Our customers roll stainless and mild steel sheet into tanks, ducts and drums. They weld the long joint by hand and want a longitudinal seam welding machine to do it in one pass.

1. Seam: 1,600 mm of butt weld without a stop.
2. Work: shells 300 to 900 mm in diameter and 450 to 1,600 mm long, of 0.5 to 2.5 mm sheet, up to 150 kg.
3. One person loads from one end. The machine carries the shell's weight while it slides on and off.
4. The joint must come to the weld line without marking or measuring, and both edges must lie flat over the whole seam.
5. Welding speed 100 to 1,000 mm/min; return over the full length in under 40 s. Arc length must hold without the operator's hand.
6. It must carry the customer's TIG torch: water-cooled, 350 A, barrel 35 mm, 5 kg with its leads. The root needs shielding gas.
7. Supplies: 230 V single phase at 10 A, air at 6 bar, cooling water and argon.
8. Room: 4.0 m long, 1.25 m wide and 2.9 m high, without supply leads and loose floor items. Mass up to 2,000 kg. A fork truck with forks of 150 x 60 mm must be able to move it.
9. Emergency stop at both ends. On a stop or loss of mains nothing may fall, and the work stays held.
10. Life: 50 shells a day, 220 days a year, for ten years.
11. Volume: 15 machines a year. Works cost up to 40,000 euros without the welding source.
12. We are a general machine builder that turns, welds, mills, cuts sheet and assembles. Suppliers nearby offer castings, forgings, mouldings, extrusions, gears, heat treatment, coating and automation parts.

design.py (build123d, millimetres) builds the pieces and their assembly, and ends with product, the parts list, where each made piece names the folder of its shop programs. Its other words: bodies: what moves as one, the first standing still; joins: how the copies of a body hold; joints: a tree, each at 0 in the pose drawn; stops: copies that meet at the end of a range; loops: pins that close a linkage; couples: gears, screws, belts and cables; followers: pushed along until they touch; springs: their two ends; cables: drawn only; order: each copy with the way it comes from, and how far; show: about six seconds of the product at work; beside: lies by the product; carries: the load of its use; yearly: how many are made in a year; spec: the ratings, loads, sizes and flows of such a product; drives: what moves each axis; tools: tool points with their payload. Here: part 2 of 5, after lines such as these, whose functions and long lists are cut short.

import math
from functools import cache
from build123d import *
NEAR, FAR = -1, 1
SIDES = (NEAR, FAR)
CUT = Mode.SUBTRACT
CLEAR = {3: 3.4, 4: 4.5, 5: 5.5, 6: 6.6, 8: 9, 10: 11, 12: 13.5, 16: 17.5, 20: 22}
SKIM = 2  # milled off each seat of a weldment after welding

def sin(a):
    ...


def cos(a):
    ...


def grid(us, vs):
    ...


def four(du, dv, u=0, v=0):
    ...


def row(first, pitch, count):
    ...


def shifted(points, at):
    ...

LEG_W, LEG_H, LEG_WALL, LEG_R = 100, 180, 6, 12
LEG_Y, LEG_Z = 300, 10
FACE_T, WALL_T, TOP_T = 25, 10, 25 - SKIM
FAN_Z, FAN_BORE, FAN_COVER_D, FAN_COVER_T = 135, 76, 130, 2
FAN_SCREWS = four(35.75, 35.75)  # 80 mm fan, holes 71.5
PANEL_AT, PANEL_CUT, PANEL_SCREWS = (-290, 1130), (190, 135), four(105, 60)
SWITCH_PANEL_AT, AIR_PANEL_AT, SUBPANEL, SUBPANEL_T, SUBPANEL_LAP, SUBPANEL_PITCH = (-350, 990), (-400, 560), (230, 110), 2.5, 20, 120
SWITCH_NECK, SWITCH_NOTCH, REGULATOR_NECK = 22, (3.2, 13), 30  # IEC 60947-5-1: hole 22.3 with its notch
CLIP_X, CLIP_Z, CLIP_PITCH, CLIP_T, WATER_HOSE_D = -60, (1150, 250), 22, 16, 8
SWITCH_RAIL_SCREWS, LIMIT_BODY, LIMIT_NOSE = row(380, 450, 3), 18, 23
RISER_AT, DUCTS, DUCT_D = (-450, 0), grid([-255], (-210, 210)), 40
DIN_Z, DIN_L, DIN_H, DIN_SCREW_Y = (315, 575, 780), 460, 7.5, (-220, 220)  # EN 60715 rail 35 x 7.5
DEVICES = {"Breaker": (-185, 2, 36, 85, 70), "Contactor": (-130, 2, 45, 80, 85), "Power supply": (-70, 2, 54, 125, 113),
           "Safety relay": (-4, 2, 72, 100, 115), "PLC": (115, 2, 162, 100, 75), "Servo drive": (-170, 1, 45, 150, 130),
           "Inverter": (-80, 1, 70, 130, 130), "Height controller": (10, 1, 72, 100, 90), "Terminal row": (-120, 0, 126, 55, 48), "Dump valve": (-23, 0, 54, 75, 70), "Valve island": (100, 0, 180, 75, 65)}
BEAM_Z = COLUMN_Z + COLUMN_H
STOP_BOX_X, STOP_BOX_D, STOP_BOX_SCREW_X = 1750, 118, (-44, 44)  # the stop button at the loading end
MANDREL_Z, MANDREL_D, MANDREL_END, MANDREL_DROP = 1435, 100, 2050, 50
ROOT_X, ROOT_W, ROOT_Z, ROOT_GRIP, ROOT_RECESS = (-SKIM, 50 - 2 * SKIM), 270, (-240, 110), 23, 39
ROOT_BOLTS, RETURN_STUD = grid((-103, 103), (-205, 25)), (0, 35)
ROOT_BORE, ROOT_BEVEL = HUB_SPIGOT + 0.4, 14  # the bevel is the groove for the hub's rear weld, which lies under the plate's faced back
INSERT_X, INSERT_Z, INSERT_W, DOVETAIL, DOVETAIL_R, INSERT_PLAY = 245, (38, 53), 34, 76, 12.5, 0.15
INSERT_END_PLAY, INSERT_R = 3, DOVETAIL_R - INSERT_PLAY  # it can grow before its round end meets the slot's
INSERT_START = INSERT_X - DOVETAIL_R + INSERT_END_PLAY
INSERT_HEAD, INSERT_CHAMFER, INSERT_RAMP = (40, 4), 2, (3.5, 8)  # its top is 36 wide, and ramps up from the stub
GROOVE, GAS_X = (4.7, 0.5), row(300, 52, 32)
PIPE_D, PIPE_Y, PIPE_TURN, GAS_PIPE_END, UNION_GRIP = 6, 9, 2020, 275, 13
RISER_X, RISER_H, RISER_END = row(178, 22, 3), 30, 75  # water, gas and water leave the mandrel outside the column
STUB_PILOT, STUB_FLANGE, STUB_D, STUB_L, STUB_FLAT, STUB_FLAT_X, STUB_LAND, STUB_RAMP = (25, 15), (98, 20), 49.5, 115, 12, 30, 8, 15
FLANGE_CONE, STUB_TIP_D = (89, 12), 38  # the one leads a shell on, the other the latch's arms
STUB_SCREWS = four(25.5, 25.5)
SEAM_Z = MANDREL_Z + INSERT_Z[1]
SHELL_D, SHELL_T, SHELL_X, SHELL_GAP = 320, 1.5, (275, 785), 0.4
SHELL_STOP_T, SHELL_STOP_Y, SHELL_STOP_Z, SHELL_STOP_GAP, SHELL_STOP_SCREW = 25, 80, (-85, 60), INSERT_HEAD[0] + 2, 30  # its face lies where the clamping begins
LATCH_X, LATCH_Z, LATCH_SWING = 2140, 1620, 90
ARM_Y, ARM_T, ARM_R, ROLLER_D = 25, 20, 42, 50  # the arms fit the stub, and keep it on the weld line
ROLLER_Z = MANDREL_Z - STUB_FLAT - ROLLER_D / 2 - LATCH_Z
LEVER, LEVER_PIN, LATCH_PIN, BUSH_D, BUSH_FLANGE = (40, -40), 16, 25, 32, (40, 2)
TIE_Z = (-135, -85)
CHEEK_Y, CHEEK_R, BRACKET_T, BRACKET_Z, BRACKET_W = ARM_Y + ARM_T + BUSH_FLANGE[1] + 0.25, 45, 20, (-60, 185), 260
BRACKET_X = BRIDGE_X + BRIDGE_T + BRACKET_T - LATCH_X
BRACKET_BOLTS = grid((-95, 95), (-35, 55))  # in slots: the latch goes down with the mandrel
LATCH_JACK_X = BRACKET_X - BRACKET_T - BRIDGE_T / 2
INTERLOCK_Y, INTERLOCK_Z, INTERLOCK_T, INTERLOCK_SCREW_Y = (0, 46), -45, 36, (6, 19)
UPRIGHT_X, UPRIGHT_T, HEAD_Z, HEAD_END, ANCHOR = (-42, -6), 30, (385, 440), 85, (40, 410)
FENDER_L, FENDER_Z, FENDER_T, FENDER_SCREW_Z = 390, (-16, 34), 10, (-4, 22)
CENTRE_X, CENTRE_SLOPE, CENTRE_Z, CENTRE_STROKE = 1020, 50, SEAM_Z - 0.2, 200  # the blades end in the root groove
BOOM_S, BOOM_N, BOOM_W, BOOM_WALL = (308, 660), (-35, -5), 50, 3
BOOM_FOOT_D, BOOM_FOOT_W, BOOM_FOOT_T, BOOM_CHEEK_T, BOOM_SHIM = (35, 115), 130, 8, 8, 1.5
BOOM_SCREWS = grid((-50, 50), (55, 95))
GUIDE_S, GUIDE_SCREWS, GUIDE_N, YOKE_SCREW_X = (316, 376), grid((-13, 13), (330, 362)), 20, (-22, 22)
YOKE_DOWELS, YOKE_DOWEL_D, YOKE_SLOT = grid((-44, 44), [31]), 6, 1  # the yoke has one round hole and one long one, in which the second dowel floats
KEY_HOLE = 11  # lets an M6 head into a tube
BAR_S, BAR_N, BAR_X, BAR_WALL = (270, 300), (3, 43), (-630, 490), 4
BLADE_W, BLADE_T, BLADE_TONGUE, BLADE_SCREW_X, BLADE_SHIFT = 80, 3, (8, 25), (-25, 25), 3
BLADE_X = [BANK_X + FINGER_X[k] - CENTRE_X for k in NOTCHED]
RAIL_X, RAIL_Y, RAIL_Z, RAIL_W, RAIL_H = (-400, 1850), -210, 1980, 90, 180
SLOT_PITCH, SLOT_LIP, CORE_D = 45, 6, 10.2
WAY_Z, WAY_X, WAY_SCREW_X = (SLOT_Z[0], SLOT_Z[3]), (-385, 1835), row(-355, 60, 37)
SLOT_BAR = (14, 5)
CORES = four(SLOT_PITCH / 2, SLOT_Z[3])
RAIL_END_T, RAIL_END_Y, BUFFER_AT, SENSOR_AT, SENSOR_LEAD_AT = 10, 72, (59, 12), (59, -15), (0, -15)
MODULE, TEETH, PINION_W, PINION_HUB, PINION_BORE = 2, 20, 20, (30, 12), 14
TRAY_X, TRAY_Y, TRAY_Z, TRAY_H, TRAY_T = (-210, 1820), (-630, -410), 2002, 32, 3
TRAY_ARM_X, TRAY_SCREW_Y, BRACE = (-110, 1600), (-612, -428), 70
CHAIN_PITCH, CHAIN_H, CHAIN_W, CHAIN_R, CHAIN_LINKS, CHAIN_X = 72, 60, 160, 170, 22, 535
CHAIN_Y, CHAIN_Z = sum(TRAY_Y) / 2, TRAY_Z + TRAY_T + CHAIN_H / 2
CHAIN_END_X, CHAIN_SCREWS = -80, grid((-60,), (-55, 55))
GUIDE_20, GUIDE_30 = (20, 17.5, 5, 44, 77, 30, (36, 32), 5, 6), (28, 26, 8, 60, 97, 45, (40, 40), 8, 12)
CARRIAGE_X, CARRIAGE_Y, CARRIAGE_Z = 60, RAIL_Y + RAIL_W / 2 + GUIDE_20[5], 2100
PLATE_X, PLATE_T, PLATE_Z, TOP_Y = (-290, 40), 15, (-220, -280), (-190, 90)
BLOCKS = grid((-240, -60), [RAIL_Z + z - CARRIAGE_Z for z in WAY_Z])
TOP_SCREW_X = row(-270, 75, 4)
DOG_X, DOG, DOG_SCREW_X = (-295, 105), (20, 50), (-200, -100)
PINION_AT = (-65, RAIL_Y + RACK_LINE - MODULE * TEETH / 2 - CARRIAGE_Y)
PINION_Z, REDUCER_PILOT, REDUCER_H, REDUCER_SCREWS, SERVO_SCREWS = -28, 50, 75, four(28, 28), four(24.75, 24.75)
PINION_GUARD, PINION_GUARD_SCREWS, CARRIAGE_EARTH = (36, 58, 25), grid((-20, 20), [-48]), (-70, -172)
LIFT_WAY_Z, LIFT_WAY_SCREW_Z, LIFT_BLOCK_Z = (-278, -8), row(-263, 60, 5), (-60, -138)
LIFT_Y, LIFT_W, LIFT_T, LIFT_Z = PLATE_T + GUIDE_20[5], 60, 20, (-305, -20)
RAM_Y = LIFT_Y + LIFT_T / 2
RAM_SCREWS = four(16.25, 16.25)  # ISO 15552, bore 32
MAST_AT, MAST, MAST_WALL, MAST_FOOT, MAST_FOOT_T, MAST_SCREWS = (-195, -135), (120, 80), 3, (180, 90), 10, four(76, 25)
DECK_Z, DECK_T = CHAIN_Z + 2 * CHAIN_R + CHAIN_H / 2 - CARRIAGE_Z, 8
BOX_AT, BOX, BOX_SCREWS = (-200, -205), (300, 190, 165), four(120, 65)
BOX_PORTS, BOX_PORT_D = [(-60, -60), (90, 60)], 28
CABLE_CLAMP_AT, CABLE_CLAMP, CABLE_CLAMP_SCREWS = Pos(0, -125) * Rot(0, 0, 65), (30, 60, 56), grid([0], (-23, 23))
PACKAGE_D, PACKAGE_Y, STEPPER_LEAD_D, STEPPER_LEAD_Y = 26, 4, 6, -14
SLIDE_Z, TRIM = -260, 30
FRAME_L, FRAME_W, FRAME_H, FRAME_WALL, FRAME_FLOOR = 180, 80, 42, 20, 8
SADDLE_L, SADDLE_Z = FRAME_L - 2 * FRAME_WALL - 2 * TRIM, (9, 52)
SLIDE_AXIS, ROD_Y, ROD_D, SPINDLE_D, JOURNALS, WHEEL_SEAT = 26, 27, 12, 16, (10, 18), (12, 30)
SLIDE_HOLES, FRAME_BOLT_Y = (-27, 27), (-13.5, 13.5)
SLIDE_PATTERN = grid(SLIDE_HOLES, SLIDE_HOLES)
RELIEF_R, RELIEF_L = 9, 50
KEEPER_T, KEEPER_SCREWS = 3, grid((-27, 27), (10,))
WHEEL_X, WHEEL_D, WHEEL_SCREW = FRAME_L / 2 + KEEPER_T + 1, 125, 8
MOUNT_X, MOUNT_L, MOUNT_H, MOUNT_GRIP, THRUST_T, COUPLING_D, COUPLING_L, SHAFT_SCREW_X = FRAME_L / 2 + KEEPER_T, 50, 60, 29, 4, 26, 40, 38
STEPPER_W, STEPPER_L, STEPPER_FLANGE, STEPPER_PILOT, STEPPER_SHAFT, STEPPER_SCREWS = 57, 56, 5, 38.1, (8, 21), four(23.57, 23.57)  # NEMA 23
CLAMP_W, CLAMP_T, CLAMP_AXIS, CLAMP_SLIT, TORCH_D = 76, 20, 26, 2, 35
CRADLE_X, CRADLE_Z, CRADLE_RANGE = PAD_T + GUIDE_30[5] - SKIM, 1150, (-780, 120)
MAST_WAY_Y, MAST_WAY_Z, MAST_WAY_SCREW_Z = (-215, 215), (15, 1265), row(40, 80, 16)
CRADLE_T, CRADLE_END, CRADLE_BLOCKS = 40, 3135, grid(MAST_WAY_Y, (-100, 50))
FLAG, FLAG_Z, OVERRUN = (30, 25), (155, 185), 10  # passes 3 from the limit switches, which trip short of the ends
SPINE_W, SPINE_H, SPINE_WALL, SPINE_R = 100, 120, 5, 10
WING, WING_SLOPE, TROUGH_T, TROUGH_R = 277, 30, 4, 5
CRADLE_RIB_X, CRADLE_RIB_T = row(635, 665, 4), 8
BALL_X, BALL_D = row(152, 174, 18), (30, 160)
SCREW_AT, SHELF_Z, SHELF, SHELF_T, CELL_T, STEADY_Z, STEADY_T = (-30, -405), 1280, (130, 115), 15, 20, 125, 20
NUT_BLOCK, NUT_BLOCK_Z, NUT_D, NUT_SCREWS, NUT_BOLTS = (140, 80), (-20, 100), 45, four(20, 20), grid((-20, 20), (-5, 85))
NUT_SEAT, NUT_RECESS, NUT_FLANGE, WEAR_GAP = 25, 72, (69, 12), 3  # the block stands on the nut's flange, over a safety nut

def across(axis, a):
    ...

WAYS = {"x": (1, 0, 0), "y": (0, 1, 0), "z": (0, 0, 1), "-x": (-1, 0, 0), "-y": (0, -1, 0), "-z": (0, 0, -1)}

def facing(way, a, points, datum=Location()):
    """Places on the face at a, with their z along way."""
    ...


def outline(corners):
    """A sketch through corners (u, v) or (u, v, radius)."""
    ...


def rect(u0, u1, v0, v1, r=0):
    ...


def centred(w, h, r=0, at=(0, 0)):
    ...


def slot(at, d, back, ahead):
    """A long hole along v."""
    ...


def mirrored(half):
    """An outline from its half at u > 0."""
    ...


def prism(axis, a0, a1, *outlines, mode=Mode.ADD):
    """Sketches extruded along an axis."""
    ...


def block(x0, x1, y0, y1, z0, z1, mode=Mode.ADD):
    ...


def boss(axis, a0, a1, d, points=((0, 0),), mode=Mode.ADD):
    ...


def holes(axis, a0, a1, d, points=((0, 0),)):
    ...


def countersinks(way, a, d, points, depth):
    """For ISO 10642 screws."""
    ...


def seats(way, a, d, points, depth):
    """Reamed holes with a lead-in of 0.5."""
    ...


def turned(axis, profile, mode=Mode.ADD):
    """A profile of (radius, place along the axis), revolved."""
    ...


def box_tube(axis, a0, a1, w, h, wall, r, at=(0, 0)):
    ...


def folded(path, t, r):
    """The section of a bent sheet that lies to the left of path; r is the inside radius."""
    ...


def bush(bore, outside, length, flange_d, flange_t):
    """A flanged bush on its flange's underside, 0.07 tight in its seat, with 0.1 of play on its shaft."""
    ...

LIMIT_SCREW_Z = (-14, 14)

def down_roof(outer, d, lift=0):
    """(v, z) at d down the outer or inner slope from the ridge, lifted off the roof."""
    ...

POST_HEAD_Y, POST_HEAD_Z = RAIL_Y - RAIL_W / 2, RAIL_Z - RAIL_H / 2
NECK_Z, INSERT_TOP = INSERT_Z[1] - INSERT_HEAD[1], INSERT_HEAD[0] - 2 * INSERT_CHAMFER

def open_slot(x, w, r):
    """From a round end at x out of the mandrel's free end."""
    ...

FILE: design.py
def make_root_plate():
    with BuildPart() as plate:
        prism("x", *ROOT_X, rect(-ROOT_W / 2, ROOT_W / 2, *ROOT_Z, 15))
        prism("x", *ROOT_X, *[slot(at, CLEAR[20], 0, MANDREL_DROP) for at in ROOT_BOLTS], mode=CUT)
        prism("x", ROOT_GRIP, ROOT_X[1], *[slot(at, ROOT_RECESS, 0, MANDREL_DROP) for at in ROOT_BOLTS], mode=CUT)
        with Locations(*facing("-x", ROOT_X[0], [(0, 0)])):
            CounterSinkHole(ROOT_BORE / 2, ROOT_BORE / 2 + ROOT_BEVEL, ROOT_X[1] - ROOT_X[0], 90)
    return plate.part


def make_backing_insert():
    """It lies dry in its dovetail, and slides out once the stub is off."""
    half, (drop, slope) = INSERT_HEAD[0] / 2, INSERT_RAMP
    with BuildPart() as insert:
        foot = across("z", INSERT_Z[0]) * outline(open_slot(INSERT_START, INSERT_W, INSERT_R))
        extrude(foot.faces(), NECK_Z - INSERT_Z[0], dir=WAYS["z"], taper=90 - DOVETAIL)
        split(bisect_by=across("x", MANDREL_END), keep=Keep.BOTTOM)
        prism("x", INSERT_START, MANDREL_END, mirrored([(half, NECK_Z), (half, INSERT_Z[1] - INSERT_CHAMFER), (INSERT_TOP / 2, INSERT_Z[1])]))
        block(INSERT_START, MANDREL_END, -GROOVE[0] / 2, GROOVE[0] / 2, INSERT_Z[1] - GROOVE[1], INSERT_Z[1], CUT)
        prism("y", -half, half, [(MANDREL_END, INSERT_Z[1] - drop), (MANDREL_END, INSERT_Z[1]), (MANDREL_END - drop * cos(slope) / sin(slope), INSERT_Z[1])], mode=CUT)
        holes("z", *INSERT_Z, 2, grid(GAS_X, [0]))
    return insert.part


def riser(k, end):
    """The corners of a pipe, from its union down into the mandrel and along it."""
    x, y = RISER_X[k], PIPE_Y * (k - 1)
    return [(x, RISER_END, RISER_H), (x, y, RISER_H), (x, y, 0), (end, y, 0)]


def pipe_wall(start):
    with BuildSketch(Plane(start, z_dir=WAYS["y"])) as wall:
        Circle(PIPE_D / 2)
        Circle(PIPE_D / 2 - 1, mode=CUT)
    return wall.sketch


def make_cooling_pipe():
    out, back = riser(0, PIPE_TURN), riser(2, PIPE_TURN)
    with BuildPart() as pipe:
        with BuildLine() as path:
            FilletPolyline(*out, radius=PIPE_Y)
            ThreePointArc(out[-1], (PIPE_TURN + PIPE_Y, 0, 0), back[-1])
            FilletPolyline(*back[::-1], radius=PIPE_Y)
        sweep(pipe_wall(out[0]), path.wire())
    return pipe.part


def make_gas_pipe():
    corners = riser(1, GAS_PIPE_END)
    with BuildPart() as pipe:
        with BuildLine() as path:
            FilletPolyline(*corners, radius=PIPE_Y)
        sweep(pipe_wall(corners[0]), path.wire())
    return pipe.part


STUB_SEAT = LATCH_X - MANDREL_END
STUB_PROFILE = [(0, -STUB_PILOT[1]), (STUB_PILOT[0] / 2 - 1.05, -STUB_PILOT[1]), (STUB_PILOT[0] / 2 - 0.05, 1 - STUB_PILOT[1]), (STUB_PILOT[0] / 2 - 0.05, 0), (STUB_FLANGE[0] / 2, 0),
                (STUB_FLANGE[0] / 2, STUB_FLANGE[1] - FLANGE_CONE[1]), (FLANGE_CONE[0] / 2, STUB_FLANGE[1]), (STUB_D / 2, STUB_FLANGE[1], 2),
                (STUB_D / 2, STUB_SEAT + STUB_LAND), (STUB_TIP_D / 2, STUB_L), (0, STUB_L)]
# The roller runs down the ramp and on under the flat, where the load pulls it to the pivot's plumb line
STUB_CUT = [(STUB_FLAT_X, -STUB_D), (STUB_FLAT_X, -STUB_FLAT, 10), (STUB_SEAT + STUB_LAND, -STUB_FLAT, 30),
            (STUB_SEAT + STUB_LAND + 40 * cos(STUB_RAMP), 40 * sin(STUB_RAMP) - STUB_FLAT), (STUB_SEAT + 50, -STUB_D)]


def make_stub():
    with BuildPart() as stub:
        turned("x", STUB_PROFILE)
        prism("y", -STUB_D, STUB_D, STUB_CUT, mode=CUT)
        holes("x", 0, STUB_FLANGE[1], CLEAR[10], STUB_SCREWS)
    return stub.part


def make_shell_stop():
    """A collar astride the insert, held by a set screw from below; the shell's inner end meets its face."""
    with BuildPart() as stop:
        prism("x", -SHELL_STOP_T, 0, rect(-SHELL_STOP_Y, SHELL_STOP_Y, *SHELL_STOP_Z, 15))
        holes("x", -SHELL_STOP_T, 0, MANDREL_D)
        prism("x", -SHELL_STOP_T, 0, rect(-SHELL_STOP_GAP / 2, SHELL_STOP_GAP / 2, 0, SHELL_STOP_Z[1] + 10), mode=CUT)
        holes("z", SHELL_STOP_Z[0], 1 - MANDREL_D / 2, 10, [(-SHELL_STOP_T / 2, 0)])
    return stop.part


def make_shell():
    """The work: a rolled sheet with its seam on top."""
    gap = math.degrees(SHELL_GAP / SHELL_D)
    with BuildPart() as shell:
        with BuildSketch(Plane.XZ.rotated((gap, 0, 0))):
            with Locations((0, SHELL_D / 2 - SHELL_T)):
                Rectangle(SHELL_X[1] - SHELL_X[0], SHELL_T, align=(Align.MIN, Align.MIN))
        revolve(axis=Axis.X, revolution_arc=360 - 2 * gap)
    return shell.part


SHELL_Z = SEAM_Z - math.sqrt((SHELL_D / 2 - SHELL_T) ** 2 - (INSERT_TOP / 2) ** 2)


# ---- Latch
def make_latch_back():
    with BuildPart() as plate:
        prism("x", -BRACKET_T, 0, rect(-BRACKET_W / 2, BRACKET_W / 2, *BRACKET_Z, 10))
        prism("x", -BRACKET_T, 0, *[slot(at, CLEAR[16], 0, MANDREL_DROP) for at in BRACKET_BOLTS], mode=CUT)
        block(-BRACKET_T, 0, -CHEEK_Y - 0.3, CHEEK_Y + 0.3, BRACKET_Z[1] - BRACKET_T, BRACKET_Z[1], CUT)  # for the deck
        holes("x", -14, 0, 4, grid(INTERLOCK_SCREW_Y, [INTERLOCK_Z]))
        for side in SIDES:
            holes("y", side * BRACKET_W / 2, side * (BRACKET_W / 2 - 18), 8, grid([-BRACKET_T / 2], FENDER_SCREW_Z))
    return plate.part


def make_latch_cheek():
    with BuildPart() as cheek:
        prism("y", 0, BRACKET_T, [(BRACKET_X, -20), (-10, -CHEEK_R - 5, 40), (CHEEK_R, -CHEEK_R + 15, 40), (CHEEK_R - 20, 80, 60), (UPRIGHT_X[1], BRACKET_Z[1]), (BRACKET_X, BRACKET_Z[1])])
        seats("-y", 0, LATCH_PIN, [(0, 0)], BRACKET_T)
    return cheek.part


def make_latch_deck():
    """Its tail carries the jack screw, which stands on the bridge."""
    tail = LATCH_JACK_X - 20
    with BuildPart() as plate:
        prism("z", -BRACKET_T, 0, [(tail, -CHEEK_Y, 15), (UPRIGHT_X[1], -CHEEK_Y), (UPRIGHT_X[1], CHEEK_Y), (tail, CHEEK_Y, 15)])
        holes("z", -BRACKET_T, 0, 16, [(LATCH_JACK_X, 0)])
    return plate.part


def make_latch_upright():
    with BuildPart() as upright:
        prism("y", -UPRIGHT_T / 2, UPRIGHT_T / 2, [(UPRIGHT_X[0], BRACKET_Z[1]), (UPRIGHT_X[1], BRACKET_Z[1]), (UPRIGHT_X[1], HEAD_Z[0], 6), (HEAD_END, HEAD_Z[0], 10), (HEAD_END, HEAD_Z[1], 10), (UPRIGHT_X[0], HEAD_Z[1], 10)])
        seats("y", UPRIGHT_T / 2, LEVER_PIN - 0.02, [ANCHOR], UPRIGHT_T)
    return upright.part


def make_latch_arm():
    with BuildPart() as arm:
        prism("y", 0, ARM_T, rect(-ARM_R, ARM_R, ROLLER_Z - 36, ARM_R, ARM_R))
        boss("y", 0, ARM_T, 2.5 * LEVER_PIN, [LEVER])
        holes("y", 0, ARM_T, BUSH_D)
        seats("y", ARM_T, LEVER_PIN - 0.02, [LEVER], ARM_T)
        seats("y", ARM_T, LATCH_PIN, [(0, ROLLER_Z)], ARM_T)
    return arm.part


def make_latch_tie():
    with BuildPart() as tie:
        prism("x", -BRACKET_T / 2, BRACKET_T / 2, rect(-ARM_Y, ARM_Y, *TIE_Z))
    return tie.part


LATCH_BUSH_PROFILE = bush(LATCH_PIN, BUSH_D, ARM_T, *BUSH_FLANGE)
PIN_END = CHEEK_Y + BRACKET_T
PIVOT_PIN_PROFILE = [(0, -PIN_END), (LATCH_PIN / 2 - 1.01, -PIN_END), (LATCH_PIN / 2 - 0.01, 1 - PIN_END), (LATCH_PIN / 2 - 0.01, PIN_END), (16, PIN_END), (16, PIN_END + 5), (15, PIN_END + 6), (0, PIN_END + 6)]
ROLLER_PIN_R, ROLLER_PIN_END = LATCH_PIN / 2 + 0.03, ARM_Y + ARM_T
ROLLER_PIN_PROFILE = [(0, -ROLLER_PIN_END), (ROLLER_PIN_R - 1, -ROLLER_PIN_END), (ROLLER_PIN_R, 2 - ROLLER_PIN_END), (ROLLER_PIN_R, ROLLER_PIN_END - 2), (ROLLER_PIN_R - 1, ROLLER_PIN_END), (0, ROLLER_PIN_END)]
ROLLER_BORE, ROLLER_END = LATCH_PIN + 0.15, ARM_Y - 0.25
ROLLER_PROFILE = [(ROLLER_BORE / 2, -ROLLER_END), (ROLLER_D / 2 - 1, -ROLLER_END), (ROLLER_D / 2, 1 - ROLLER_END), (ROLLER_D / 2, ROLLER_END - 1), (ROLLER_D / 2 - 1, ROLLER_END), (ROLLER_BORE / 2, ROLLER_END)]


def make_latch_bush():
    with BuildPart() as part:
        turned("z", LATCH_BUSH_PROFILE)
    return part.part


def make_pivot_pin():
    with BuildPart() as pin:
        turned("z", PIVOT_PIN_PROFILE)
        holes("z", -PIN_END, 22 - PIN_END, 10)
    return pin.part


def make_roller_pin():
    with BuildPart() as pin:
        turned("z", ROLLER_PIN_PROFILE)
    return pin.part


def make_roller():
    with BuildPart() as roller:
        turned("z", ROLLER_PROFILE)
    return roller.part


def make_latch_guard():
    with BuildPart() as guard:
        prism("y", -FENDER_T / 2, FENDER_T / 2, rect(0, FENDER_L, *FENDER_Z, 5))
        holes("y", -FENDER_T, FENDER_T, CLEAR[8], grid([BRACKET_T / 2], FENDER_SCREW_Z))
    return guard.part


# ---- Centring bar: its pieces lie with y along n and z along s
def in_slide(v, z):
    """(n, s) of a point of the near beam."""
    z += BEAM_Z - CENTRE_Z
    return z * cos(CENTRE_SLOPE) - v * sin(CENTRE_SLOPE), v * cos(CENTRE_SLOPE) + z * sin(CENTRE_SLOPE)


def boom_plate(t):
    with BuildPart() as plate:
        prism("z", 0, t, rect(-BOOM_FOOT_W / 2, BOOM_FOOT_W / 2, *BOOM_FOOT_D, 6))
        holes("z", 0, t, CLEAR[6], BOOM_SCREWS)
    return plate.part


def make_boom_foot():
    return boom_plate(BOOM_FOOT_T)


def make_boom_shim():  # sets the blades on the middle of the groove
    return boom_plate(BOOM_SHIM)


def make_boom_cheek():
    low, high = (in_slide(*down_roof(False, d, BOOM_SHIM + BOOM_FOOT_T)) for d in (BOOM_FOOT_D[1] - 5, BOOM_FOOT_D[0]))
    with BuildPart() as cheek:
        prism("x", -BOOM_CHEEK_T / 2, BOOM_CHEEK_T / 2, [low, high, (high[0], 400), (BOOM_N[1] - 3, 400), (BOOM_N[1] - 3, low[1])])
    return cheek.part


def make_boom():
    with BuildPart() as boom:
        box_tube("z", *BOOM_S, BOOM_W, BOOM_N[1] - BOOM_N[0], BOOM_WALL, 2 * BOOM_WALL, (0, sum(BOOM_N) / 2))
        holes("y", BOOM_N[1] - BOOM_WALL, BOOM_N[1], CLEAR[6], GUIDE_SCREWS)
        holes("y", BOOM_N[0], BOOM_N[0] + BOOM_WALL, KEY_HOLE, GUIDE_SCREWS)
    return boom.part


def make_boom_cap():
    with BuildPart() as cap:
        prism("z", 0, BOOM_WALL, centred(BOOM_W - BOOM_WALL, BOOM_N[1] - BOOM_N[0] - BOOM_WALL, 1.5 * BOOM_WALL))
    return cap.part


BAR_MIDDLE = sum(BAR_S) / 2


def make_centring_bar():
    with BuildPart() as bar:
        box_tube("x", *BAR_X, BAR_N[1] - BAR_N[0], BAR_S[1] - BAR_S[0], BAR_WALL, 2 * BAR_WALL, (sum(BAR_N) / 2, 0))
        holes("z", 0, BAR_MIDDLE, CLEAR[6], grid(YOKE_SCREW_X, [GUIDE_N]))
        holes("z", -BAR_MIDDLE, 0, KEY_HOLE, grid(YOKE_SCREW_X, [GUIDE_N]))
        holes("z", 0, BAR_MIDDLE, YOKE_DOWEL_D - 0.02, YOKE_DOWELS)
        holes("z", -BAR_MIDDLE, 0, CLEAR[6], YOKE_DOWELS)
        holes("y", BAR_N[0], BAR_N[0] + BAR_WALL, 4, [(x + dx, 0) for x in BLADE_X for dx in BLADE_SCREW_X])
    return bar.part


BLADE_POINT, BLADE_BEVEL = CENTRE_STROKE - BAR_MIDDLE, 90 - CENTRE_SLOPE


def make_blade():
    """Its bevel stands upright on the seam, and stops the far edge of the sheet. Its tongue passes through the notch of a near tip, down to a gap of 3."""
    with BuildPart() as blade:
        prism("z", 0, BLADE_T, mirrored([(BLADE_TONGUE[0] / 2, BLADE_POINT), (BLADE_TONGUE[0] / 2, BLADE_POINT + BLADE_TONGUE[1], 5), (BLADE_W / 2, -30, 20), (BLADE_W / 2, 12, 3)]))
        prism("z", 0, BLADE_T, *[slot((x, 0), CLEAR[4], BLADE_SHIFT, BLADE_SHIFT) for x in BLADE_SCREW_X], mode=CUT)
        prism("x", -BLADE_W, BLADE_W, [(BLADE_POINT, 0), (BLADE_POINT + BLADE_T * cos(BLADE_BEVEL) / sin(BLADE_BEVEL), BLADE_T), (BLADE_POINT, BLADE_T)], mode=CUT)
    return blade.part


# ---- Cradle
def on_wing(side, d, lift=0):
    """(y, z) at d along the underside of a wing."""
    return side * (SPINE_W / 2 + d * cos(WING_SLOPE) - lift * sin(WING_SLOPE)), d * sin(WING_SLOPE) + lift * cos(WING_SLOPE)


def ball_places(side, lift=0):
    return [Plane((x, *on_wing(side, d, lift)), x_dir=(1, 0, 0), z_dir=(0, -side * sin(WING_SLOPE), cos(WING_SLOPE))).location for d in BALL_D for x in BALL_X]


TROUGH_PATH = [on_wing(NEAR, WING), on_wing(NEAR, 0), on_wing(FAR, 0), on_wing(FAR, WING)]
CRADLE_SCREWS = [p for y, z in CRADLE_BLOCKS for p in four(GUIDE_30[6][1] / 2, GUIDE_30[6][0] / 2, y, z)]
NUT_BOLT_AT = [(SCREW_AT[1] + y, z) for y, z in NUT_BOLTS]


BLOCK_SEATS = [(y - GUIDE_30[3] / 2 - 1, y + GUIDE_30[3] / 2 + 1) for y in MAST_WAY_Y]


def make_cradle_plate():
    """At its lowest, its corners leave 120 over the legs."""
    inside = LEG_Y - LEG_W / 2
    with BuildPart() as plate:
        prism("x", 0, CRADLE_T, [(-450, -30, 10), (-340, -30, 20), (-320, -60, 20), (-inside, -60, 10), (-inside, -135, 10), (inside, -135, 10), (inside, -60, 10), (320, -60, 20), (320, 185, 10), (290, 185),
                                 (60, 20, 20), (-60, 20, 20), (-290, 185), (-335, 185, 10), (-450, 105, 10)])
        prism("x", 0, SKIM, *[rect(*seat, -200, 200) for seat in BLOCK_SEATS], mode=CUT)
        holes("x", 0, CRADLE_T, CLEAR[8], CRADLE_SCREWS)
        holes("x", 0, CRADLE_T, CLEAR[10], NUT_BOLT_AT)
    return plate.part


def make_limit_flag():
    with BuildPart() as flag:
        prism("x", -FLAG[0], 0, rect(-FLAG[1] / 2, FLAG[1] / 2, *FLAG_Z))
    return flag.part


def make_spine():
    with BuildPart() as spine:
        box_tube("x", CRADLE_T, CRADLE_END, SPINE_W, SPINE_H, SPINE_WALL, SPINE_R, (0, -SPINE_H / 2))
        holes("z", -SPINE_H, SPINE_WALL - SPINE_H, 6.6, [(CRADLE_END / 2, 0)])  # vent
    return spine.part


def make_trough():
    with BuildPart() as trough:
        prism("x", CRADLE_T, CRADLE_END, folded(TROUGH_PATH, TROUGH_T, TROUGH_R))
        with Locations(*ball_places(NEAR), *ball_places(FAR)):
            Cylinder(CLEAR[12] / 2, 3 * TROUGH_T, mode=CUT)
    return trough.part


def make_cradle_rib():
    y, z = on_wing(FAR, WING - 10)
    with BuildPart() as rib:
        prism("x", -CRADLE_RIB_T / 2, CRADLE_RIB_T / 2, [(SPINE_W / 2, 15 - SPINE_H), (SPINE_W / 2 + 10, 15 - SPINE_H), (y, z - 15), (y, z), on_wing(FAR, 0)])
    return rib.part


def make_cradle_end():
    y, z = on_wing(FAR, WING)
    with BuildPart() as plate:
        prism("x", 0, CRADLE_RIB_T, mirrored([(SPINE_W / 2 + 5, -SPINE_H, 10), (y, z - 20, 10), (y, z), on_wing(FAR, WING, TROUGH_T), on_wing(FAR, 1, TROUGH_T)]))
    return plate.part


NUT_FACE = CRADLE_X - SCREW_AT[0]


def make_nut_block():
    """Its origin is on the screw."""
    with BuildPart() as part:
        block(NUT_FACE - NUT_BLOCK[0], NUT_FACE, -NUT_BLOCK[1] / 2, NUT_BLOCK[1] / 2, *NUT_BLOCK_Z)
        holes("z", *NUT_BLOCK_Z, NUT_D)
        holes("z", NUT_BLOCK_Z[0], NUT_SEAT, NUT_RECESS)
        holes("z", NUT_SEAT, NUT_SEAT + 16, 6, NUT_SCREWS)
        holes("x", NUT_FACE - 24, NUT_FACE, 10, NUT_BOLTS)
    return part.part


# ---- Rail
def slotted(w, h):
    """The outline of an aluminium profile with slots 10 wide at a pitch of 45."""
    slot = [(-5, 0), (-5, SLOT_LIP), (-10, SLOT_LIP), (-10, 8.5), (-6, 12.5), (6, 12.5), (10, 8.5), (10, SLOT_LIP), (5, SLOT_LIP), (5, 0)]
    corners = []
    for turn, (length, depth) in zip((0, 90, 180, 270), ((w, h), (h, w)) * 2):
        count = round(length / SLOT_PITCH)
        side = [(2 - length / 2, 0), *[(at + u, v) for at in row(-SLOT_PITCH * (count - 1) / 2, SLOT_PITCH, count) for u, v in slot], (length / 2 - 2, 0)]
        corners += [(round(u * cos(turn) - (v - depth / 2) * sin(turn), 3), round(u * sin(turn) + (v - depth / 2) * cos(turn), 3)) for u, v in side]
    return corners


RAIL_VOIDS = [rect(-29, 29, 2, 57), rect(-29, 29, -57, -2), rect(-12, 12, 61, 74), rect(-12, 12, -74, -61)]


def make_rail():
    with BuildPart() as rail:
        prism("x", *RAIL_X, slotted(RAIL_W, RAIL_H))
        prism("x", *RAIL_X, *RAIL_VOIDS, mode=CUT)
        holes("x", *RAIL_X, CORE_D, CORES)
        for end, way in zip(RAIL_X, (1, -1)):
            holes("x", end, end + 28 * way, 12, CORES)
    return rail.part


def make_rail_end():
    with BuildPart() as plate:
        prism("x", 0, RAIL_END_T, rect(-RAIL_W / 2, RAIL_END_Y, -RAIL_H / 2, RAIL_H / 2, 3))
        holes("x", 0, RAIL_END_T, CLEAR[12], CORES)
        holes("x", 0, RAIL_END_T, 6, [BUFFER_AT])
        holes("x", 0, RAIL_END_T, 12, [SENSOR_AT])
        holes("x", 0, RAIL_END_T, 16, [SENSOR_LEAD_AT])
    return plate.part


def make_slot_bar():
    with BuildPart() as bar:
        block(*WAY_X, -SLOT_BAR[0] / 2, SLOT_BAR[0] / 2, -SLOT_LIP - SLOT_BAR[1], -SLOT_LIP)
        holes("z", -SLOT_LIP - SLOT_BAR[1], -SLOT_LIP, 5, grid(WAY_SCREW_X, [0]))
    return bar.part


TRAY_ARM_L = POST_HEAD_Y - TRAY_Y[0]


def make_tray_arm():
    with BuildPart() as arm:
        prism("y", -TRAY_ARM_L, 0, slotted(SLOT_PITCH, SLOT_PITCH))
        holes("y", -TRAY_ARM_L, 0, CORE_D)
    return arm.part


TRAY_PATH = [(TRAY_Y[0] - CHAIN_Y, TRAY_H), (TRAY_Y[0] - CHAIN_Y, 0), (TRAY_Y[1] - CHAIN_Y, 0), (TRAY_Y[1] - CHAIN_Y, TRAY_H)]


def make_tray():
    with BuildPart() as tray:
        prism("x", *TRAY_X, folded(TRAY_PATH, TRAY_T, TRAY_T + 1))
        holes("z", 0, TRAY_T, CLEAR[8], grid(TRAY_ARM_X, [y - CHAIN_Y for y in TRAY_SCREW_Y]))
        holes("z", 0, TRAY_T, CLEAR[6], [(CHAIN_X + x, y) for x, y in CHAIN_SCREWS])
    return tray.part


# ---- Carriage
BLOCK_SCREWS = [p for x, z in BLOCKS for p in four(GUIDE_20[6][0] / 2, GUIDE_20[6][1] / 2, x, z)]
LIFT_SCREWS = [p for z in LIFT_BLOCK_Z for p in four(GUIDE_20[6][1] / 2, GUIDE_20[6][0] / 2, 0, z)]
DOG_Z = RAIL_Z - CARRIAGE_Z
PLATE_OUTLINE = [(PLATE_X[0], 0), (PLATE_X[0], PLATE_Z[0], 10), (-70, PLATE_Z[0], 20), (-PLATE_X[1], PLATE_Z[1], 10), (PLATE_X[1], PLATE_Z[1], 10), (PLATE_X[1], 0)]
TOP_OUTLINE = [(PLATE_X[0], TOP_Y[0], 10), (PLATE_X[1], TOP_Y[0], 60), (PLATE_X[1], TOP_Y[1], 10), (-PLATE_X[1], TOP_Y[1], 10), (-PLATE_X[1], PLATE_T, 15), (PLATE_X[0], PLATE_T)]


def make_carriage_plate():
    with BuildPart() as plate:
        prism("y", 0, PLATE_T, PLATE_OUTLINE)
        holes("y", 0, PLATE_T, CLEAR[5], BLOCK_SCREWS)
        holes("y", 0, PLATE_T, 5, grid([0], LIFT_WAY_SCREW_Z))
        holes("y", 0, PLATE_T, CLEAR[6], grid(DOG_SCREW_X, [DOG_Z]))
        holes("z", -18, 0, 6, grid(TOP_SCREW_X, [PLATE_T / 2]))
    return plate.part

def make_carriage_top():
    with BuildPart() as plate:
        prism("z", 0, PLATE_T, TOP_OUTLINE)
        holes("z", 0, PLATE_T, CLEAR[6], grid(TOP_SCREW_X, [PLATE_T / 2]) + shifted(RAM_SCREWS, (0, RAM_Y)))
        holes("z", 0, PLATE_T, REDUCER_PILOT, [PINION_AT])
        holes("z", 0, PLATE_T, 5, shifted(REDUCER_SCREWS, PINION_AT))
        holes("z", 0, PLATE_T, 31, [(0, RAM_Y)])
        holes("z", 0, PLATE_T, CLEAR[5], shifted(PINION_GUARD_SCREWS, PINION_AT))
        holes("z", 0, PLATE_T, 6, [CARRIAGE_EARTH])
        holes("z", 0, PLATE_T, 8, shifted(MAST_SCREWS, MAST_AT))
        with Locations(CABLE_CLAMP_AT):
            holes("z", 0, PLATE_T, 6, CABLE_CLAMP_SCREWS)
    return plate.part


def make_stop_dog():
    with BuildPart() as dog:
        block(*DOG_X, -DOG[0], 0, -DOG[1] / 2, DOG[1] / 2)
        holes("y", -DOG[0], 0, 6, grid(DOG_SCREW_X, [0]))
    return dog.part


BACKLASH, KEY_W, KEY_TOP = 0.15, 5, 9.3  # DIN 6885 key 5 x 5
PINION_SCREW_Z = PINION_W + PINION_HUB[1] / 2


def make_pinion():
    pitch_r = MODULE * TEETH / 2
    base_r, root_r, tip_r = pitch_r * cos(20), pitch_r - 1.25 * MODULE, pitch_r + MODULE

    def flank(r, way, turn):
        def involute(radius):
            a = math.acos(min(base_r / radius, 1))
            return math.tan(a) - a
        angle = turn + way * math.degrees((math.pi * MODULE / 2 - BACKLASH) / 2 / pitch_r + involute(pitch_r) - involute(r))
        return r * cos(angle), r * sin(angle)

    with BuildPart() as pinion:
        with BuildSketch():
            with BuildLine():
                for turn in row(0, 360 / TEETH, TEETH):
                    for way in (-1, 1):
                        Line(flank(root_r, way, turn), flank(base_r, way, turn))
                        ThreePointArc(*[flank(r, way, turn) for r in (base_r, pitch_r + 0.3, tip_r)])
                    RadiusArc(flank(tip_r, -1, turn), flank(tip_r, 1, turn), -tip_r)
                    RadiusArc(flank(root_r, 1, turn), flank(root_r, -1, turn + 360 / TEETH), -root_r)
            make_face()
        extrude(amount=PINION_W)
        boss("z", PINION_W, PINION_W + PINION_HUB[1], PINION_HUB[0])
        holes("z", 0, PINION_W + PINION_HUB[1], PINION_BORE)
        block(0, KEY_TOP, -KEY_W / 2, KEY_W / 2, 0, PINION_W + PINION_HUB[1], CUT)
        holes("x", -PINION_HUB[0], 0, 5, [(0, PINION_SCREW_Z)])
    return pinion.part


def make_pinion_guard():
    half, depth, t = PINION_GUARD
    room, mouth = MODULE * (TEETH + 2) / 2 + 4, MODULE * TEETH / 2 - 2.5 * MODULE
    with BuildPart() as guard:
        prism("z", -t, 0, mirrored([(half, mouth), (half, -depth, 8)]))
        prism("z", -t, 0, mirrored([(room, 2 * mouth), (room, -room, room)]), mode=CUT)
        holes("z", -t, 0, 5, PINION_GUARD_SCREWS)
    return guard.part


def make_mast_foot():
    with BuildPart() as foot:
        prism("z", 0, MAST_FOOT_T, centred(*MAST_FOOT, 6))
        holes("z", 0, MAST_FOOT_T, CLEAR[8], MAST_SCREWS)
        holes("z", 0, MAST_FOOT_T, 14)  # vent
    return foot.part


MAST_Z = PLATE_T + MAST_FOOT_T


def make_mast():
    with BuildPart() as mast:
        box_tube("z", 0, DECK_Z - MAST_Z, *MAST, MAST_WALL, 2 * MAST_WALL)
    return mast.part


CHAIN_END_AT = (CHAIN_END_X - CARRIAGE_X, CHAIN_Y - CARRIAGE_Y)


def make_deck():
    x0, x1, y0, y1 = BOX_AT[0] - BOX[0] / 2, BOX_AT[0] + BOX[0] / 2, BOX_AT[1] - BOX[1] / 2, MAST_AT[1] + MAST_FOOT[1] / 2
    left, right, edge = CHAIN_END_AT[0] - 90, CHAIN_END_AT[0] - 35, CHAIN_END_AT[1] - CHAIN_W / 2
    with BuildPart() as deck:
        prism("z", 0, DECK_T, [(x0, y0, 10), (left, y0, 15), (left, edge, 10), (right, edge, 10), (right, y0, 15), (x1, y0, 10), (x1, y1, 10), (x0, y1, 10)])
        holes("z", 0, DECK_T, CLEAR[6], shifted(BOX_SCREWS, BOX_AT))
        holes("z", 0, DECK_T, BOX_PORT_D, shifted(BOX_PORTS, BOX_AT))
        holes("z", 0, DECK_T, 6, shifted(CHAIN_SCREWS, CHAIN_END_AT))
    return deck.part


def make_lift_plate():
    with BuildPart() as plate:
        block(-LIFT_W / 2, LIFT_W / 2, 0, LIFT_T, *LIFT_Z)
        holes("y", 0, LIFT_T, CLEAR[5], LIFT_SCREWS)
        holes("z", LIFT_Z[1] - 20, LIFT_Z[1], 10, [(0, LIFT_T / 2)])
        holes("x", LIFT_W / 2 - 21, LIFT_W / 2, 8, [(LIFT_T / 2, SLIDE_Z + z) for z in FRAME_BOLT_Y])
    return plate.part


# ---- Cross and height slide
FRAME_END, FRAME_INSIDE = FRAME_L / 2, FRAME_L / 2 - FRAME_WALL
FRAME_BOLTS = grid([FRAME_WALL / 2 - FRAME_END], FRAME_BOLT_Y)
RODS = grid((-ROD_Y, ROD_Y), [SLIDE_AXIS])


def make_slide_frame():
    with BuildPart() as frame:
        block(-FRAME_END, FRAME_END, -FRAME_W / 2, FRAME_W / 2, 0, FRAME_H)
        block(-FRAME_INSIDE, FRAME_INSIDE, -FRAME_W, FRAME_W, FRAME_FLOOR, FRAME_H, CUT)
        seats("x", FRAME_END, JOURNALS[1], [(0, SLIDE_AXIS)], FRAME_WALL)
        holes("x", -FRAME_END, 0, JOURNALS[0] + 0.5, [(0, SLIDE_AXIS)])  # the spindle's tail floats
        for way, end in (("-x", -1), ("x", 1)):
            seats(way, end * FRAME_END, ROD_D + 0.02, RODS, FRAME_WALL)
            holes("x", end * (FRAME_END - 10), end * FRAME_END, 4, KEEPER_SCREWS)
        holes("z", 0, FRAME_H, CLEAR[8], FRAME_BOLTS)
        countersinks("z", FRAME_FLOOR, 6, SLIDE_PATTERN, FRAME_FLOOR)
    return frame.part


def make_saddle():
    with BuildPart() as saddle:
        block(-SADDLE_L / 2, SADDLE_L / 2, -FRAME_W / 2, FRAME_W / 2, *SADDLE_Z)
        seats("x", SADDLE_L / 2, ROD_D + 0.03, RODS, SADDLE_L)
        with Locations(*facing("-x", -SADDLE_L / 2, [(0, SLIDE_AXIS)])):
            Cylinder(RELIEF_R, RELIEF_L, align=(Align.CENTER, Align.CENTER, Align.MAX), mode=CUT)
            with Locations((0, 0, -RELIEF_L)):
                Cone(0, RELIEF_R, 0.6 * RELIEF_R, align=(Align.CENTER, Align.CENTER, Align.MAX), mode=CUT)
        holes("x", -SADDLE_L, SADDLE_L, SPINDLE_D, [(0, SLIDE_AXIS)])
        holes("z", SADDLE_Z[1] - 14, SADDLE_Z[1], 6, SLIDE_PATTERN)
        holes("y", ROD_Y, FRAME_W / 2, 6, [(0, SLIDE_AXIS)])
    return saddle.part


def make_slide_rod():
    with BuildPart() as rod:
        boss("x", 0.5 - FRAME_END, FRAME_END - 0.5, ROD_D)
    return rod.part


SPINDLE_END, SPINDLE_RELIEF, SPINDLE_PLAY = FRAME_END + WHEEL_SEAT[1], FRAME_INSIDE - 5, 0.4
SMALL_R, LARGE_R, SEAT_R = (d / 2 - 0.02 for d in (*JOURNALS, WHEEL_SEAT[0]))
SPINDLE_PROFILE = [(0, 2 - FRAME_END), (SMALL_R - 0.5, 2 - FRAME_END), (SMALL_R, 2.5 - FRAME_END), (SMALL_R, -FRAME_INSIDE), (6.5, -FRAME_INSIDE), (SPINDLE_D / 2, 1.5 - FRAME_INSIDE),
                   (SPINDLE_D / 2, SPINDLE_RELIEF), (6.5, SPINDLE_RELIEF), (6.5, FRAME_INSIDE), (LARGE_R, FRAME_INSIDE), (LARGE_R, FRAME_END - SPINDLE_PLAY), (SEAT_R, FRAME_END - SPINDLE_PLAY),
                   (SEAT_R, SPINDLE_END - 0.5), (SEAT_R - 0.5, SPINDLE_END), (0, SPINDLE_END)]
SPINDLE_FLAT, FLAT_X = 5, (WHEEL_X + WHEEL_SCREW - 5, WHEEL_X + WHEEL_SCREW + 5)


def make_spindle():
    with BuildPart() as spindle:
        turned("x", SPINDLE_PROFILE)
        block(*FLAT_X, -SPINDLE_D, SPINDLE_D, SPINDLE_FLAT, SPINDLE_D, CUT)
    return spindle.part


def make_keeper():
    with BuildPart() as keeper:
        prism("x", 0, KEEPER_T, rect(2 - FRAME_W / 2, FRAME_W / 2 - 2, 3, FRAME_H - 3, 3))
        holes("x", 0, KEEPER_T, WHEEL_SEAT[0] + 0.5, [(0, SLIDE_AXIS)])
        holes("x", 0, KEEPER_T, CLEAR[4], KEEPER_SCREWS)
    return keeper.part


MOUNT_SCREWS, MOUNT_BORE, MOUNT_SCREW_SEAT = shifted(KEEPER_SCREWS, (0, -SLIDE_AXIS)), STEPPER_PILOT + 0.05, 8


def make_motor_mount():
    with BuildPart() as mount:
        prism("x", 0, MOUNT_L, centred(FRAME_W, MOUNT_H))
        seats("x", MOUNT_L, MOUNT_BORE, [(0, 0)], MOUNT_L)
        holes("x", 0, MOUNT_L, CLEAR[4], MOUNT_SCREWS)
        holes("x", MOUNT_GRIP, MOUNT_L, MOUNT_SCREW_SEAT, MOUNT_SCREWS)
        holes("x", MOUNT_L - 14, MOUNT_L, 5, STEPPER_SCREWS)
        holes("z", 0, MOUNT_H, 10, [(SHAFT_SCREW_X, 0)])  # for the coupling's key
    return mount.part


def make_torch_clamp():
    with BuildPart() as clamp:
        prism("x", -CLAMP_T / 2, CLAMP_T / 2, rect(-CLAMP_W / 2, CLAMP_W / 2, 0, 2 * CLAMP_AXIS, 3))
        holes("x", -CLAMP_T, CLAMP_T, TORCH_D, [(0, CLAMP_AXIS)])
        block(-CLAMP_T, CLAMP_T, 0, CLAMP_W, CLAMP_AXIS - CLAMP_SLIT / 2, CLAMP_AXIS + CLAMP_SLIT / 2, CUT)
        holes("z", 0, 2 * CLAMP_AXIS, CLEAR[6], grid([0], SLIDE_HOLES))
    return clamp.part


# ---- Standard parts
CAP_HEAD = {3: 5.5, 4: 7, 5: 8.5, 6: 10, 8: 13, 10: 16, 12: 18, 16: 24, 20: 30}
KEY_AF = {3: 2.5, 4: 3, 5: 4, 6: 5, 8: 6, 10: 8, 12: 10, 16: 14, 20: 17}
HEXAGON = {5: (8, 3.5, 4.7), 6: (10, 4, 5.2), 8: (13, 5.3, 6.8), 10: (16, 6.4, 8.4), 12: (18, 7.5, 10.8), 16: (24, 10, 14.8), 20: (30, 12.5, 18)}
BUTTON_HEAD = {3: 5.7, 4: 7.6, 5: 9.5, 6: 10.5, 8: 14, 10: 17.5, 12: 21}
WASHERS = {"DIN6798 M6 toothed lock washer": (6.4, 11, 0.7), "ISO7089 M8": (8.4, 16, 1.6), "ISO7089 M10": (10.5, 20, 2), "ISO7089 M12": (13, 24, 2.5), "ISO7089 M16": (17, 30, 3), "ISO7089 M20": (21, 37, 3), "ISO7093 M6 wide washer": (6.4, 18, 1.6), "ISO7093 M10 wide washer": (10.5, 30, 2.5)}


def hexagon(af):
    return [(af / 2 / cos(30) * cos(a), af / 2 / cos(30) * sin(a)) for a in row(0, 60, 6)]


@cache
def standard(name):
    """A screw, nut, washer or pin by its standard and size."""
    kind, size = name.split()[:2]
    d, length = (*map(float, size.strip("M").split("x")), 0)[:2]
    with BuildPart() as part:
        if name in WASHERS:
            bore, outside, t = WASHERS[name]
            turned("z", rect(bore / 2, outside / 2, 0, t))
        elif kind in ("ISO4032", "ISO4035"):
            prism("z", 0, HEXAGON[d][2] if kind == "ISO4032" else d / 2, hexagon(HEXAGON[d][0]))
            holes("z", 0, d, d)
        elif kind == "DIN1587":
            prism("z", 0, 0.8 * d, hexagon(HEXAGON[d][0]))
            turned("z", [(0, 0.8 * d), (0.71 * d, 0.8 * d), (0.71 * d, 2 * d, 0.7 * d), (0, 2 * d)])
            holes("z", 0, 1.2 * d, d)
        elif kind == "ISO2338":
            turned("z", [(0, 0), (d / 2 - 1, 0), (d / 2, 1), (d / 2, length - 1), (d / 2 - 1, length), (0, length)])
        elif kind == "STANDOFF":
            turned("z", rect(d / 2, 2.1, 0, length))
        elif kind == "ISO4017":
            boss("z", -length, 0, d)
            prism("z", 0, HEXAGON[d][1], hexagon(HEXAGON[d][0]))
        else:
            head = {"ISO4762": [(d / 2, 0), (CAP_HEAD[d] / 2, 0), (CAP_HEAD[d] / 2, d), (0, d)],
                    "ISO7380": [(d / 2, 0), (BUTTON_HEAD.get(d, d) / 2, 0), (BUTTON_HEAD.get(d, d) / 2, 0.1 * d), (0.45 * d, 0.55 * d), (0, 0.55 * d)],
                    "ISO10642": [(d / 2, -0.62 * d), (1.12 * d, 0), (0, 0)], "ISO4026": [(d / 2, 0), (0, 0)]}[kind]
            turned("z", [(0, -length), (d / 2, -length), *head])
            top = head[-1][1]
            prism("z", top - 0.45 * d, top, hexagon(KEY_AF[d] if kind == "ISO4762" else 0.5 * d if kind == "ISO4026" else 0.62 * d), mode=CUT)
    return part.part


FASTENERS = {
    "Foot nut": "ISO4032 M16", "Base bolt": "ISO4017 M12x35", "Subpanel screw": "ISO7380 M4x10", "Clip screw": "ISO4762 M5x25", "Door screw": "ISO7380 M6x12", "Fan screw": "ISO4762 M4x40", "Switch rail screw": "ISO4762 M6x20", "Limit screw": "ISO4762 M4x25", "Door earth screw": "ISO7380 M6x10", "Door earth nut": "ISO4032 M6",
    "Panel earth screw": "ISO7380 M6x12", "Panel earth nut": "ISO4032 M6",
    "Gear plate screw": "ISO4762 M6x10", "Earth screw": "ISO4762 M6x10", "Earth washer": "DIN6798 M6 toothed lock washer", "DIN rail screw": "ISO7380 M5x10", "DIN rail nut": "ISO4032 M5", "Board standoff": "STANDOFF M3x13", "Board screw": "ISO7380 M3x8", "Panel screw": "ISO7380 M4x16",
    "Beam bolt": "ISO4017 M20x45", "Beam dowel": "ISO2338 12x40", "Bridge bolt": "ISO4017 M16x40", "Guard screw": "ISO7380 M5x8", "Hose screw": "ISO4762 M6x30", "Nest bolt": "ISO4017 M12x35", "Nest washer": "ISO7089 M12",
    "Spacing plate screw": "ISO4762 M8x20", "Pull screw": "ISO4762 M6x35", "Push screw": "ISO4762 M6x25", "Rod screw": "ISO4762 M6x12", "Rod washer": "ISO7093 M6 wide washer", "Tip screw": "ISO4762 M5x16",
    "Stop screw": "ISO4026 M6x40", "Stop nut": "ISO4035 M6", "Spring plug": "ISO4026 M20x20", "Shoe screw": "ISO7380 M6x16", "Stop box screw": "ISO7380 M5x10", "Seat screw": "ISO4017 M12x16",
    "Root bolt": "ISO4762 M20x50", "Root washer": "ISO7089 M20", "Jack screw": "ISO4017 M20x120", "Return bolt": "ISO4017 M10x20", "Stub screw": "ISO4762 M10x40", "Shell stop screw": "ISO4026 M10x30",
    "Latch bolt": "ISO4017 M16x40", "Latch washer": "ISO7089 M16", "Pivot screw": "ISO4762 M10x20", "Pivot washer": "ISO7093 M10 wide washer", "Lever pin": "ISO2338 16x90", "Anchor pin": "ISO2338 16x60", "Latch guard screw": "ISO4762 M8x25",
    "Latch jack screw": "ISO4017 M16x100", "Interlock screw": "ISO4762 M4x45",
    "Boom screw": "ISO7380 M6x16", "Guide unit screw": "ISO4762 M6x12", "Yoke screw": "ISO4762 M6x12", "Yoke dowel": "ISO2338 6x16", "Blade screw": "ISO7380 M4x8",
    "Post bolt": "ISO4762 M10x30", "Post washer": "ISO7089 M10", "Post head bolt": "ISO4762 M8x25", "Way screw": "ISO4762 M5x20", "Rack screw": "ISO4762 M5x25", "Rail end screw": "ISO4762 M12x30",
    "Brace screw": "ISO4762 M8x20", "Tray screw": "ISO7380 M8x16", "Tray washer": "ISO7089 M8", "Chain screw": "ISO4762 M6x16", "Chain nut": "ISO4032 M6", "Chain end screw": "ISO4762 M6x12",
    "Block screw": "ISO4762 M5x20", "Dog screw": "ISO4762 M6x30", "Top screw": "ISO4762 M6x30", "Reducer screw": "ISO4762 M5x20", "Servo screw": "ISO4762 M5x16", "Pinion screw": "ISO4026 M5x8", "Pinion guard screw": "ISO4762 M5x30",
    "Cable clamp screw": "ISO4762 M6x70", "Mast screw": "ISO4762 M8x25", "Box screw": "ISO4762 M6x16", "Lift way screw": "ISO4762 M5x20", "Lift screw": "ISO4762 M5x25", "Ram screw": "ISO4762 M6x25", "Ram nut": "ISO4035 M10x1.25",
    "Frame bolt": "ISO4762 M8x60", "Frame screw": "ISO10642 M6x20", "Keeper screw": "ISO7380 M4x10", "Wheel screw": "ISO4026 M5x8", "Torch clamp screw": "ISO4762 M6x60",
    "Mount screw": "ISO4762 M4x40", "Stepper screw": "ISO4762 M5x16", "Coupling screw": "ISO4026 M5x8",
    "Cradle way screw": "ISO4762 M8x30", "Cradle screw": "ISO4762 M8x50", "Cradle washer": "ISO7089 M8", "Ball nut": "DIN1587 M12", "Nut block bolt": "ISO4762 M10x60", "Nut screw": "ISO4762 M6x25", "Gear screw": "ISO4762 M8x20", "Cell screw": "ISO4762 M8x25", "Motor screw": "ISO4762 M5x20"}


def fit(name, places):
    return [place * standard(FASTENERS[name]) for place in places]


# ---- Bought units
def make_levelling_foot():
    with BuildPart() as foot:
        turned("z", [(0, 0), (30, 0), (30, 4), (14, 8), (8, 8), (8, 70), (0, 70)])
    return foot.part


def gland(d):
    with BuildPart() as part:
        prism("z", 0, 6, hexagon(d + 5))
        turned("z", [(0, -WALL_T), (d / 2, -WALL_T), (d / 2, 9), (d / 2 + 2, 9), (d / 2 + 2, d + 6, 6), (0, d + 6)])
        holes("z", -WALL_T, d + 6, d - 6)
    return part.part


def make_silencer():
    with BuildPart() as silencer:
        prism("z", 0, 6, hexagon(25))
        turned("z", [(4, -WALL_T), (10, -WALL_T), (10, 24, 4), (0, 24), (0, 18), (4, 18)])
    return silencer.part


def make_hose_clip():
    with BuildPart() as clip:
        prism("y", -8, 8, rect(-CLIP_PITCH, CLIP_PITCH, 0, CLIP_T, 3))
        holes("y", -8, 8, WATER_HOSE_D, grid((-CLIP_PITCH / 2, CLIP_PITCH / 2), [CLIP_T / 2]))
        holes("z", 0, CLIP_T, CLEAR[5])
    return clip.part


def make_cable_clamp():
    length, width, height = CABLE_CLAMP
    with BuildPart() as clamp:
        prism("z", 0, height, centred(length, width, 5))
        for d, y in ((PACKAGE_D, PACKAGE_Y), (STEPPER_LEAD_D, STEPPER_LEAD_Y)):
            holes("x", -length / 2, length / 2, d, [(y, height / 2)])
        holes("z", 0, height, CLEAR[6], CABLE_CLAMP_SCREWS)
    return clamp.part


def make_duct_bush():
    with BuildPart() as liner:
        turned("z", [(DUCT_D / 2 - 2, -TOP_T), (DUCT_D / 2, -TOP_T), (DUCT_D / 2, 0), (DUCT_D / 2 + 4, 0), (DUCT_D / 2 + 4, 5), (DUCT_D / 2 - 2, 5, 3)])
    return liner.part


UNION_L, UNION_AF = 40, 14


def make_pipe_union():
    """Its origin is the pipe's end."""
    with BuildPart() as union:
        boss("x", UNION_GRIP - UNION_L, UNION_GRIP, 12)
        for x in row(UNION_GRIP - UNION_L, 15, 3):
            prism("x", x, x + 10, hexagon(UNION_AF))
        holes("x", UNION_GRIP - UNION_L, UNION_GRIP, PIPE_D - 2)
        holes("x", 0, UNION_GRIP, PIPE_D)
    return union.part


def make_fan():
    with BuildPart() as fan:
        prism("x", -25, 0, centred(80, 80, 4))
        holes("x", -25, 0, FAN_BORE)
        boss("x", -25, -3, 34)
        prism("x", -25, -22, centred(78, 5), centred(5, 78))
        holes("x", -25, 0, 4, FAN_SCREWS)
    return fan.part


def make_din_rail():
    with BuildPart() as rail:
        prism("y", -DIN_L / 2, DIN_L / 2, [(x, z) for z, x in mirrored([(13.5, 0), (13.5, 1 - DIN_H), (17.5, 1 - DIN_H), (17.5, -DIN_H), (12.5, -DIN_H), (12.5, -1)])])
        holes("x", -1, 0, CLEAR[5], grid(DIN_SCREW_Y, [0]))
    return rail.part


def device(name):
    """Control gear that clips to the DIN rail."""
    _, _, w, h, depth = DEVICES[name]
    with BuildPart() as part:
        prism("y", -w / 2, w / 2, [(x, z) for z, x in mirrored([(h / 2, 4), (h / 2, 15 - depth), (h / 2 - 14, 15 - depth), (h / 2 - 14, -depth)])])
        prism("y", -w / 2, w / 2, [(x, z) for z, x in mirrored([(17.5, 4), (16.8, 2), (16.8, 1), (17.5, 1), (17.5, -14), (16, -14), (16, 0)])], mode=CUT)
        for side in SIDES:
            block(-14, 4, -w, w, side * 19, side * 20.5, CUT)  # frees the spring catch
        holes("x", 15 - depth, 20 - depth, 5, grid(row(-9 * (w // 18 - 1), 18, w // 18), (7 - h / 2, h / 2 - 7)))
    return part.part


def make_touch_panel():
    with BuildPart() as panel:
        prism("y", 0, 7, centred(225, 160, 6))
        prism("y", -40, 0, centred(PANEL_CUT[0] - 2, PANEL_CUT[1] - 2, 5))
        prism("y", 6, 7, centred(155, 88), mode=CUT)
        holes("y", 0, 7, CLEAR[4], PANEL_SCREWS)
    return panel.part


SWITCH_DEPTH, REGULATOR_DEPTH, NECK_L = 45, 60, 12


def panel_switch(head):
    """Its key stands in the panel's notch, and a nut behind the panel holds it."""
    neck = SWITCH_NECK / 2
    with BuildPart() as part:
        turned("z", [(0, -SWITCH_DEPTH), (neck - 1, -SWITCH_DEPTH), (neck - 1, -NECK_L), (neck, -NECK_L), (neck, 0), *head, (0, head[-1][1])])
        block(0.1 - SWITCH_NOTCH[0] / 2, SWITCH_NOTCH[0] / 2 - 0.1, 0, SWITCH_NOTCH[1] - 0.3, 0.5 - SUBPANEL_T, 0)
    return part.part


def panel_regulator(w):
    """Its body lies behind the panel, and a nut in front holds it."""
    with BuildPart() as part:
        prism("z", -REGULATOR_DEPTH, 0, centred(w, w, 5))
        turned("z", [(0, 0), (REGULATOR_NECK / 2, 0), (REGULATOR_NECK / 2, NECK_L), (13, NECK_L), (13, 45, 4), (0, 45)])
    return part.part


def panel_nut(d):
    with BuildPart() as nut:
        prism("z", 0, 6, hexagon(d + 6))
        holes("z", 0, 6, d)
    return nut.part


def make_stop_box():
    with BuildPart() as box:
        prism("z", 0, 4, centred(2 * STOP_BOX_SCREW_X[1] + 16, 30, 8))
        prism("z", 0, 50, centred(68, 68, 6))
        turned("z", [(0, 50), (15, 50), (15, 60), (9, 60), (9, 68), (20, 68), (20, 80, 6), (0, 80)])
        holes("z", 0, 4, CLEAR[5], grid(STOP_BOX_SCREW_X, [0]))
    return box.part


def make_interlock_valve():
    """The shut latch presses its plunger in."""
    with BuildPart() as valve:
        prism("x", 0, INTERLOCK_T, rect(*INTERLOCK_Y, -13, 13, 2))
        boss("x", INTERLOCK_T, -ARM_R - BRACKET_X, 8, [(ARM_Y + ARM_T / 2, 0)])
        holes("x", 0, INTERLOCK_T, CLEAR[4], grid(INTERLOCK_SCREW_Y, [0]))
    return valve.part


def make_limit_switch():
    with BuildPart() as switch:
        block(0, LIMIT_BODY, -12, 12, -20, 20)
        boss("x", LIMIT_BODY, LIMIT_NOSE, 16)
        holes("x", 0, LIMIT_BODY, CLEAR[4], grid([0], LIMIT_SCREW_Z))
    return switch.part
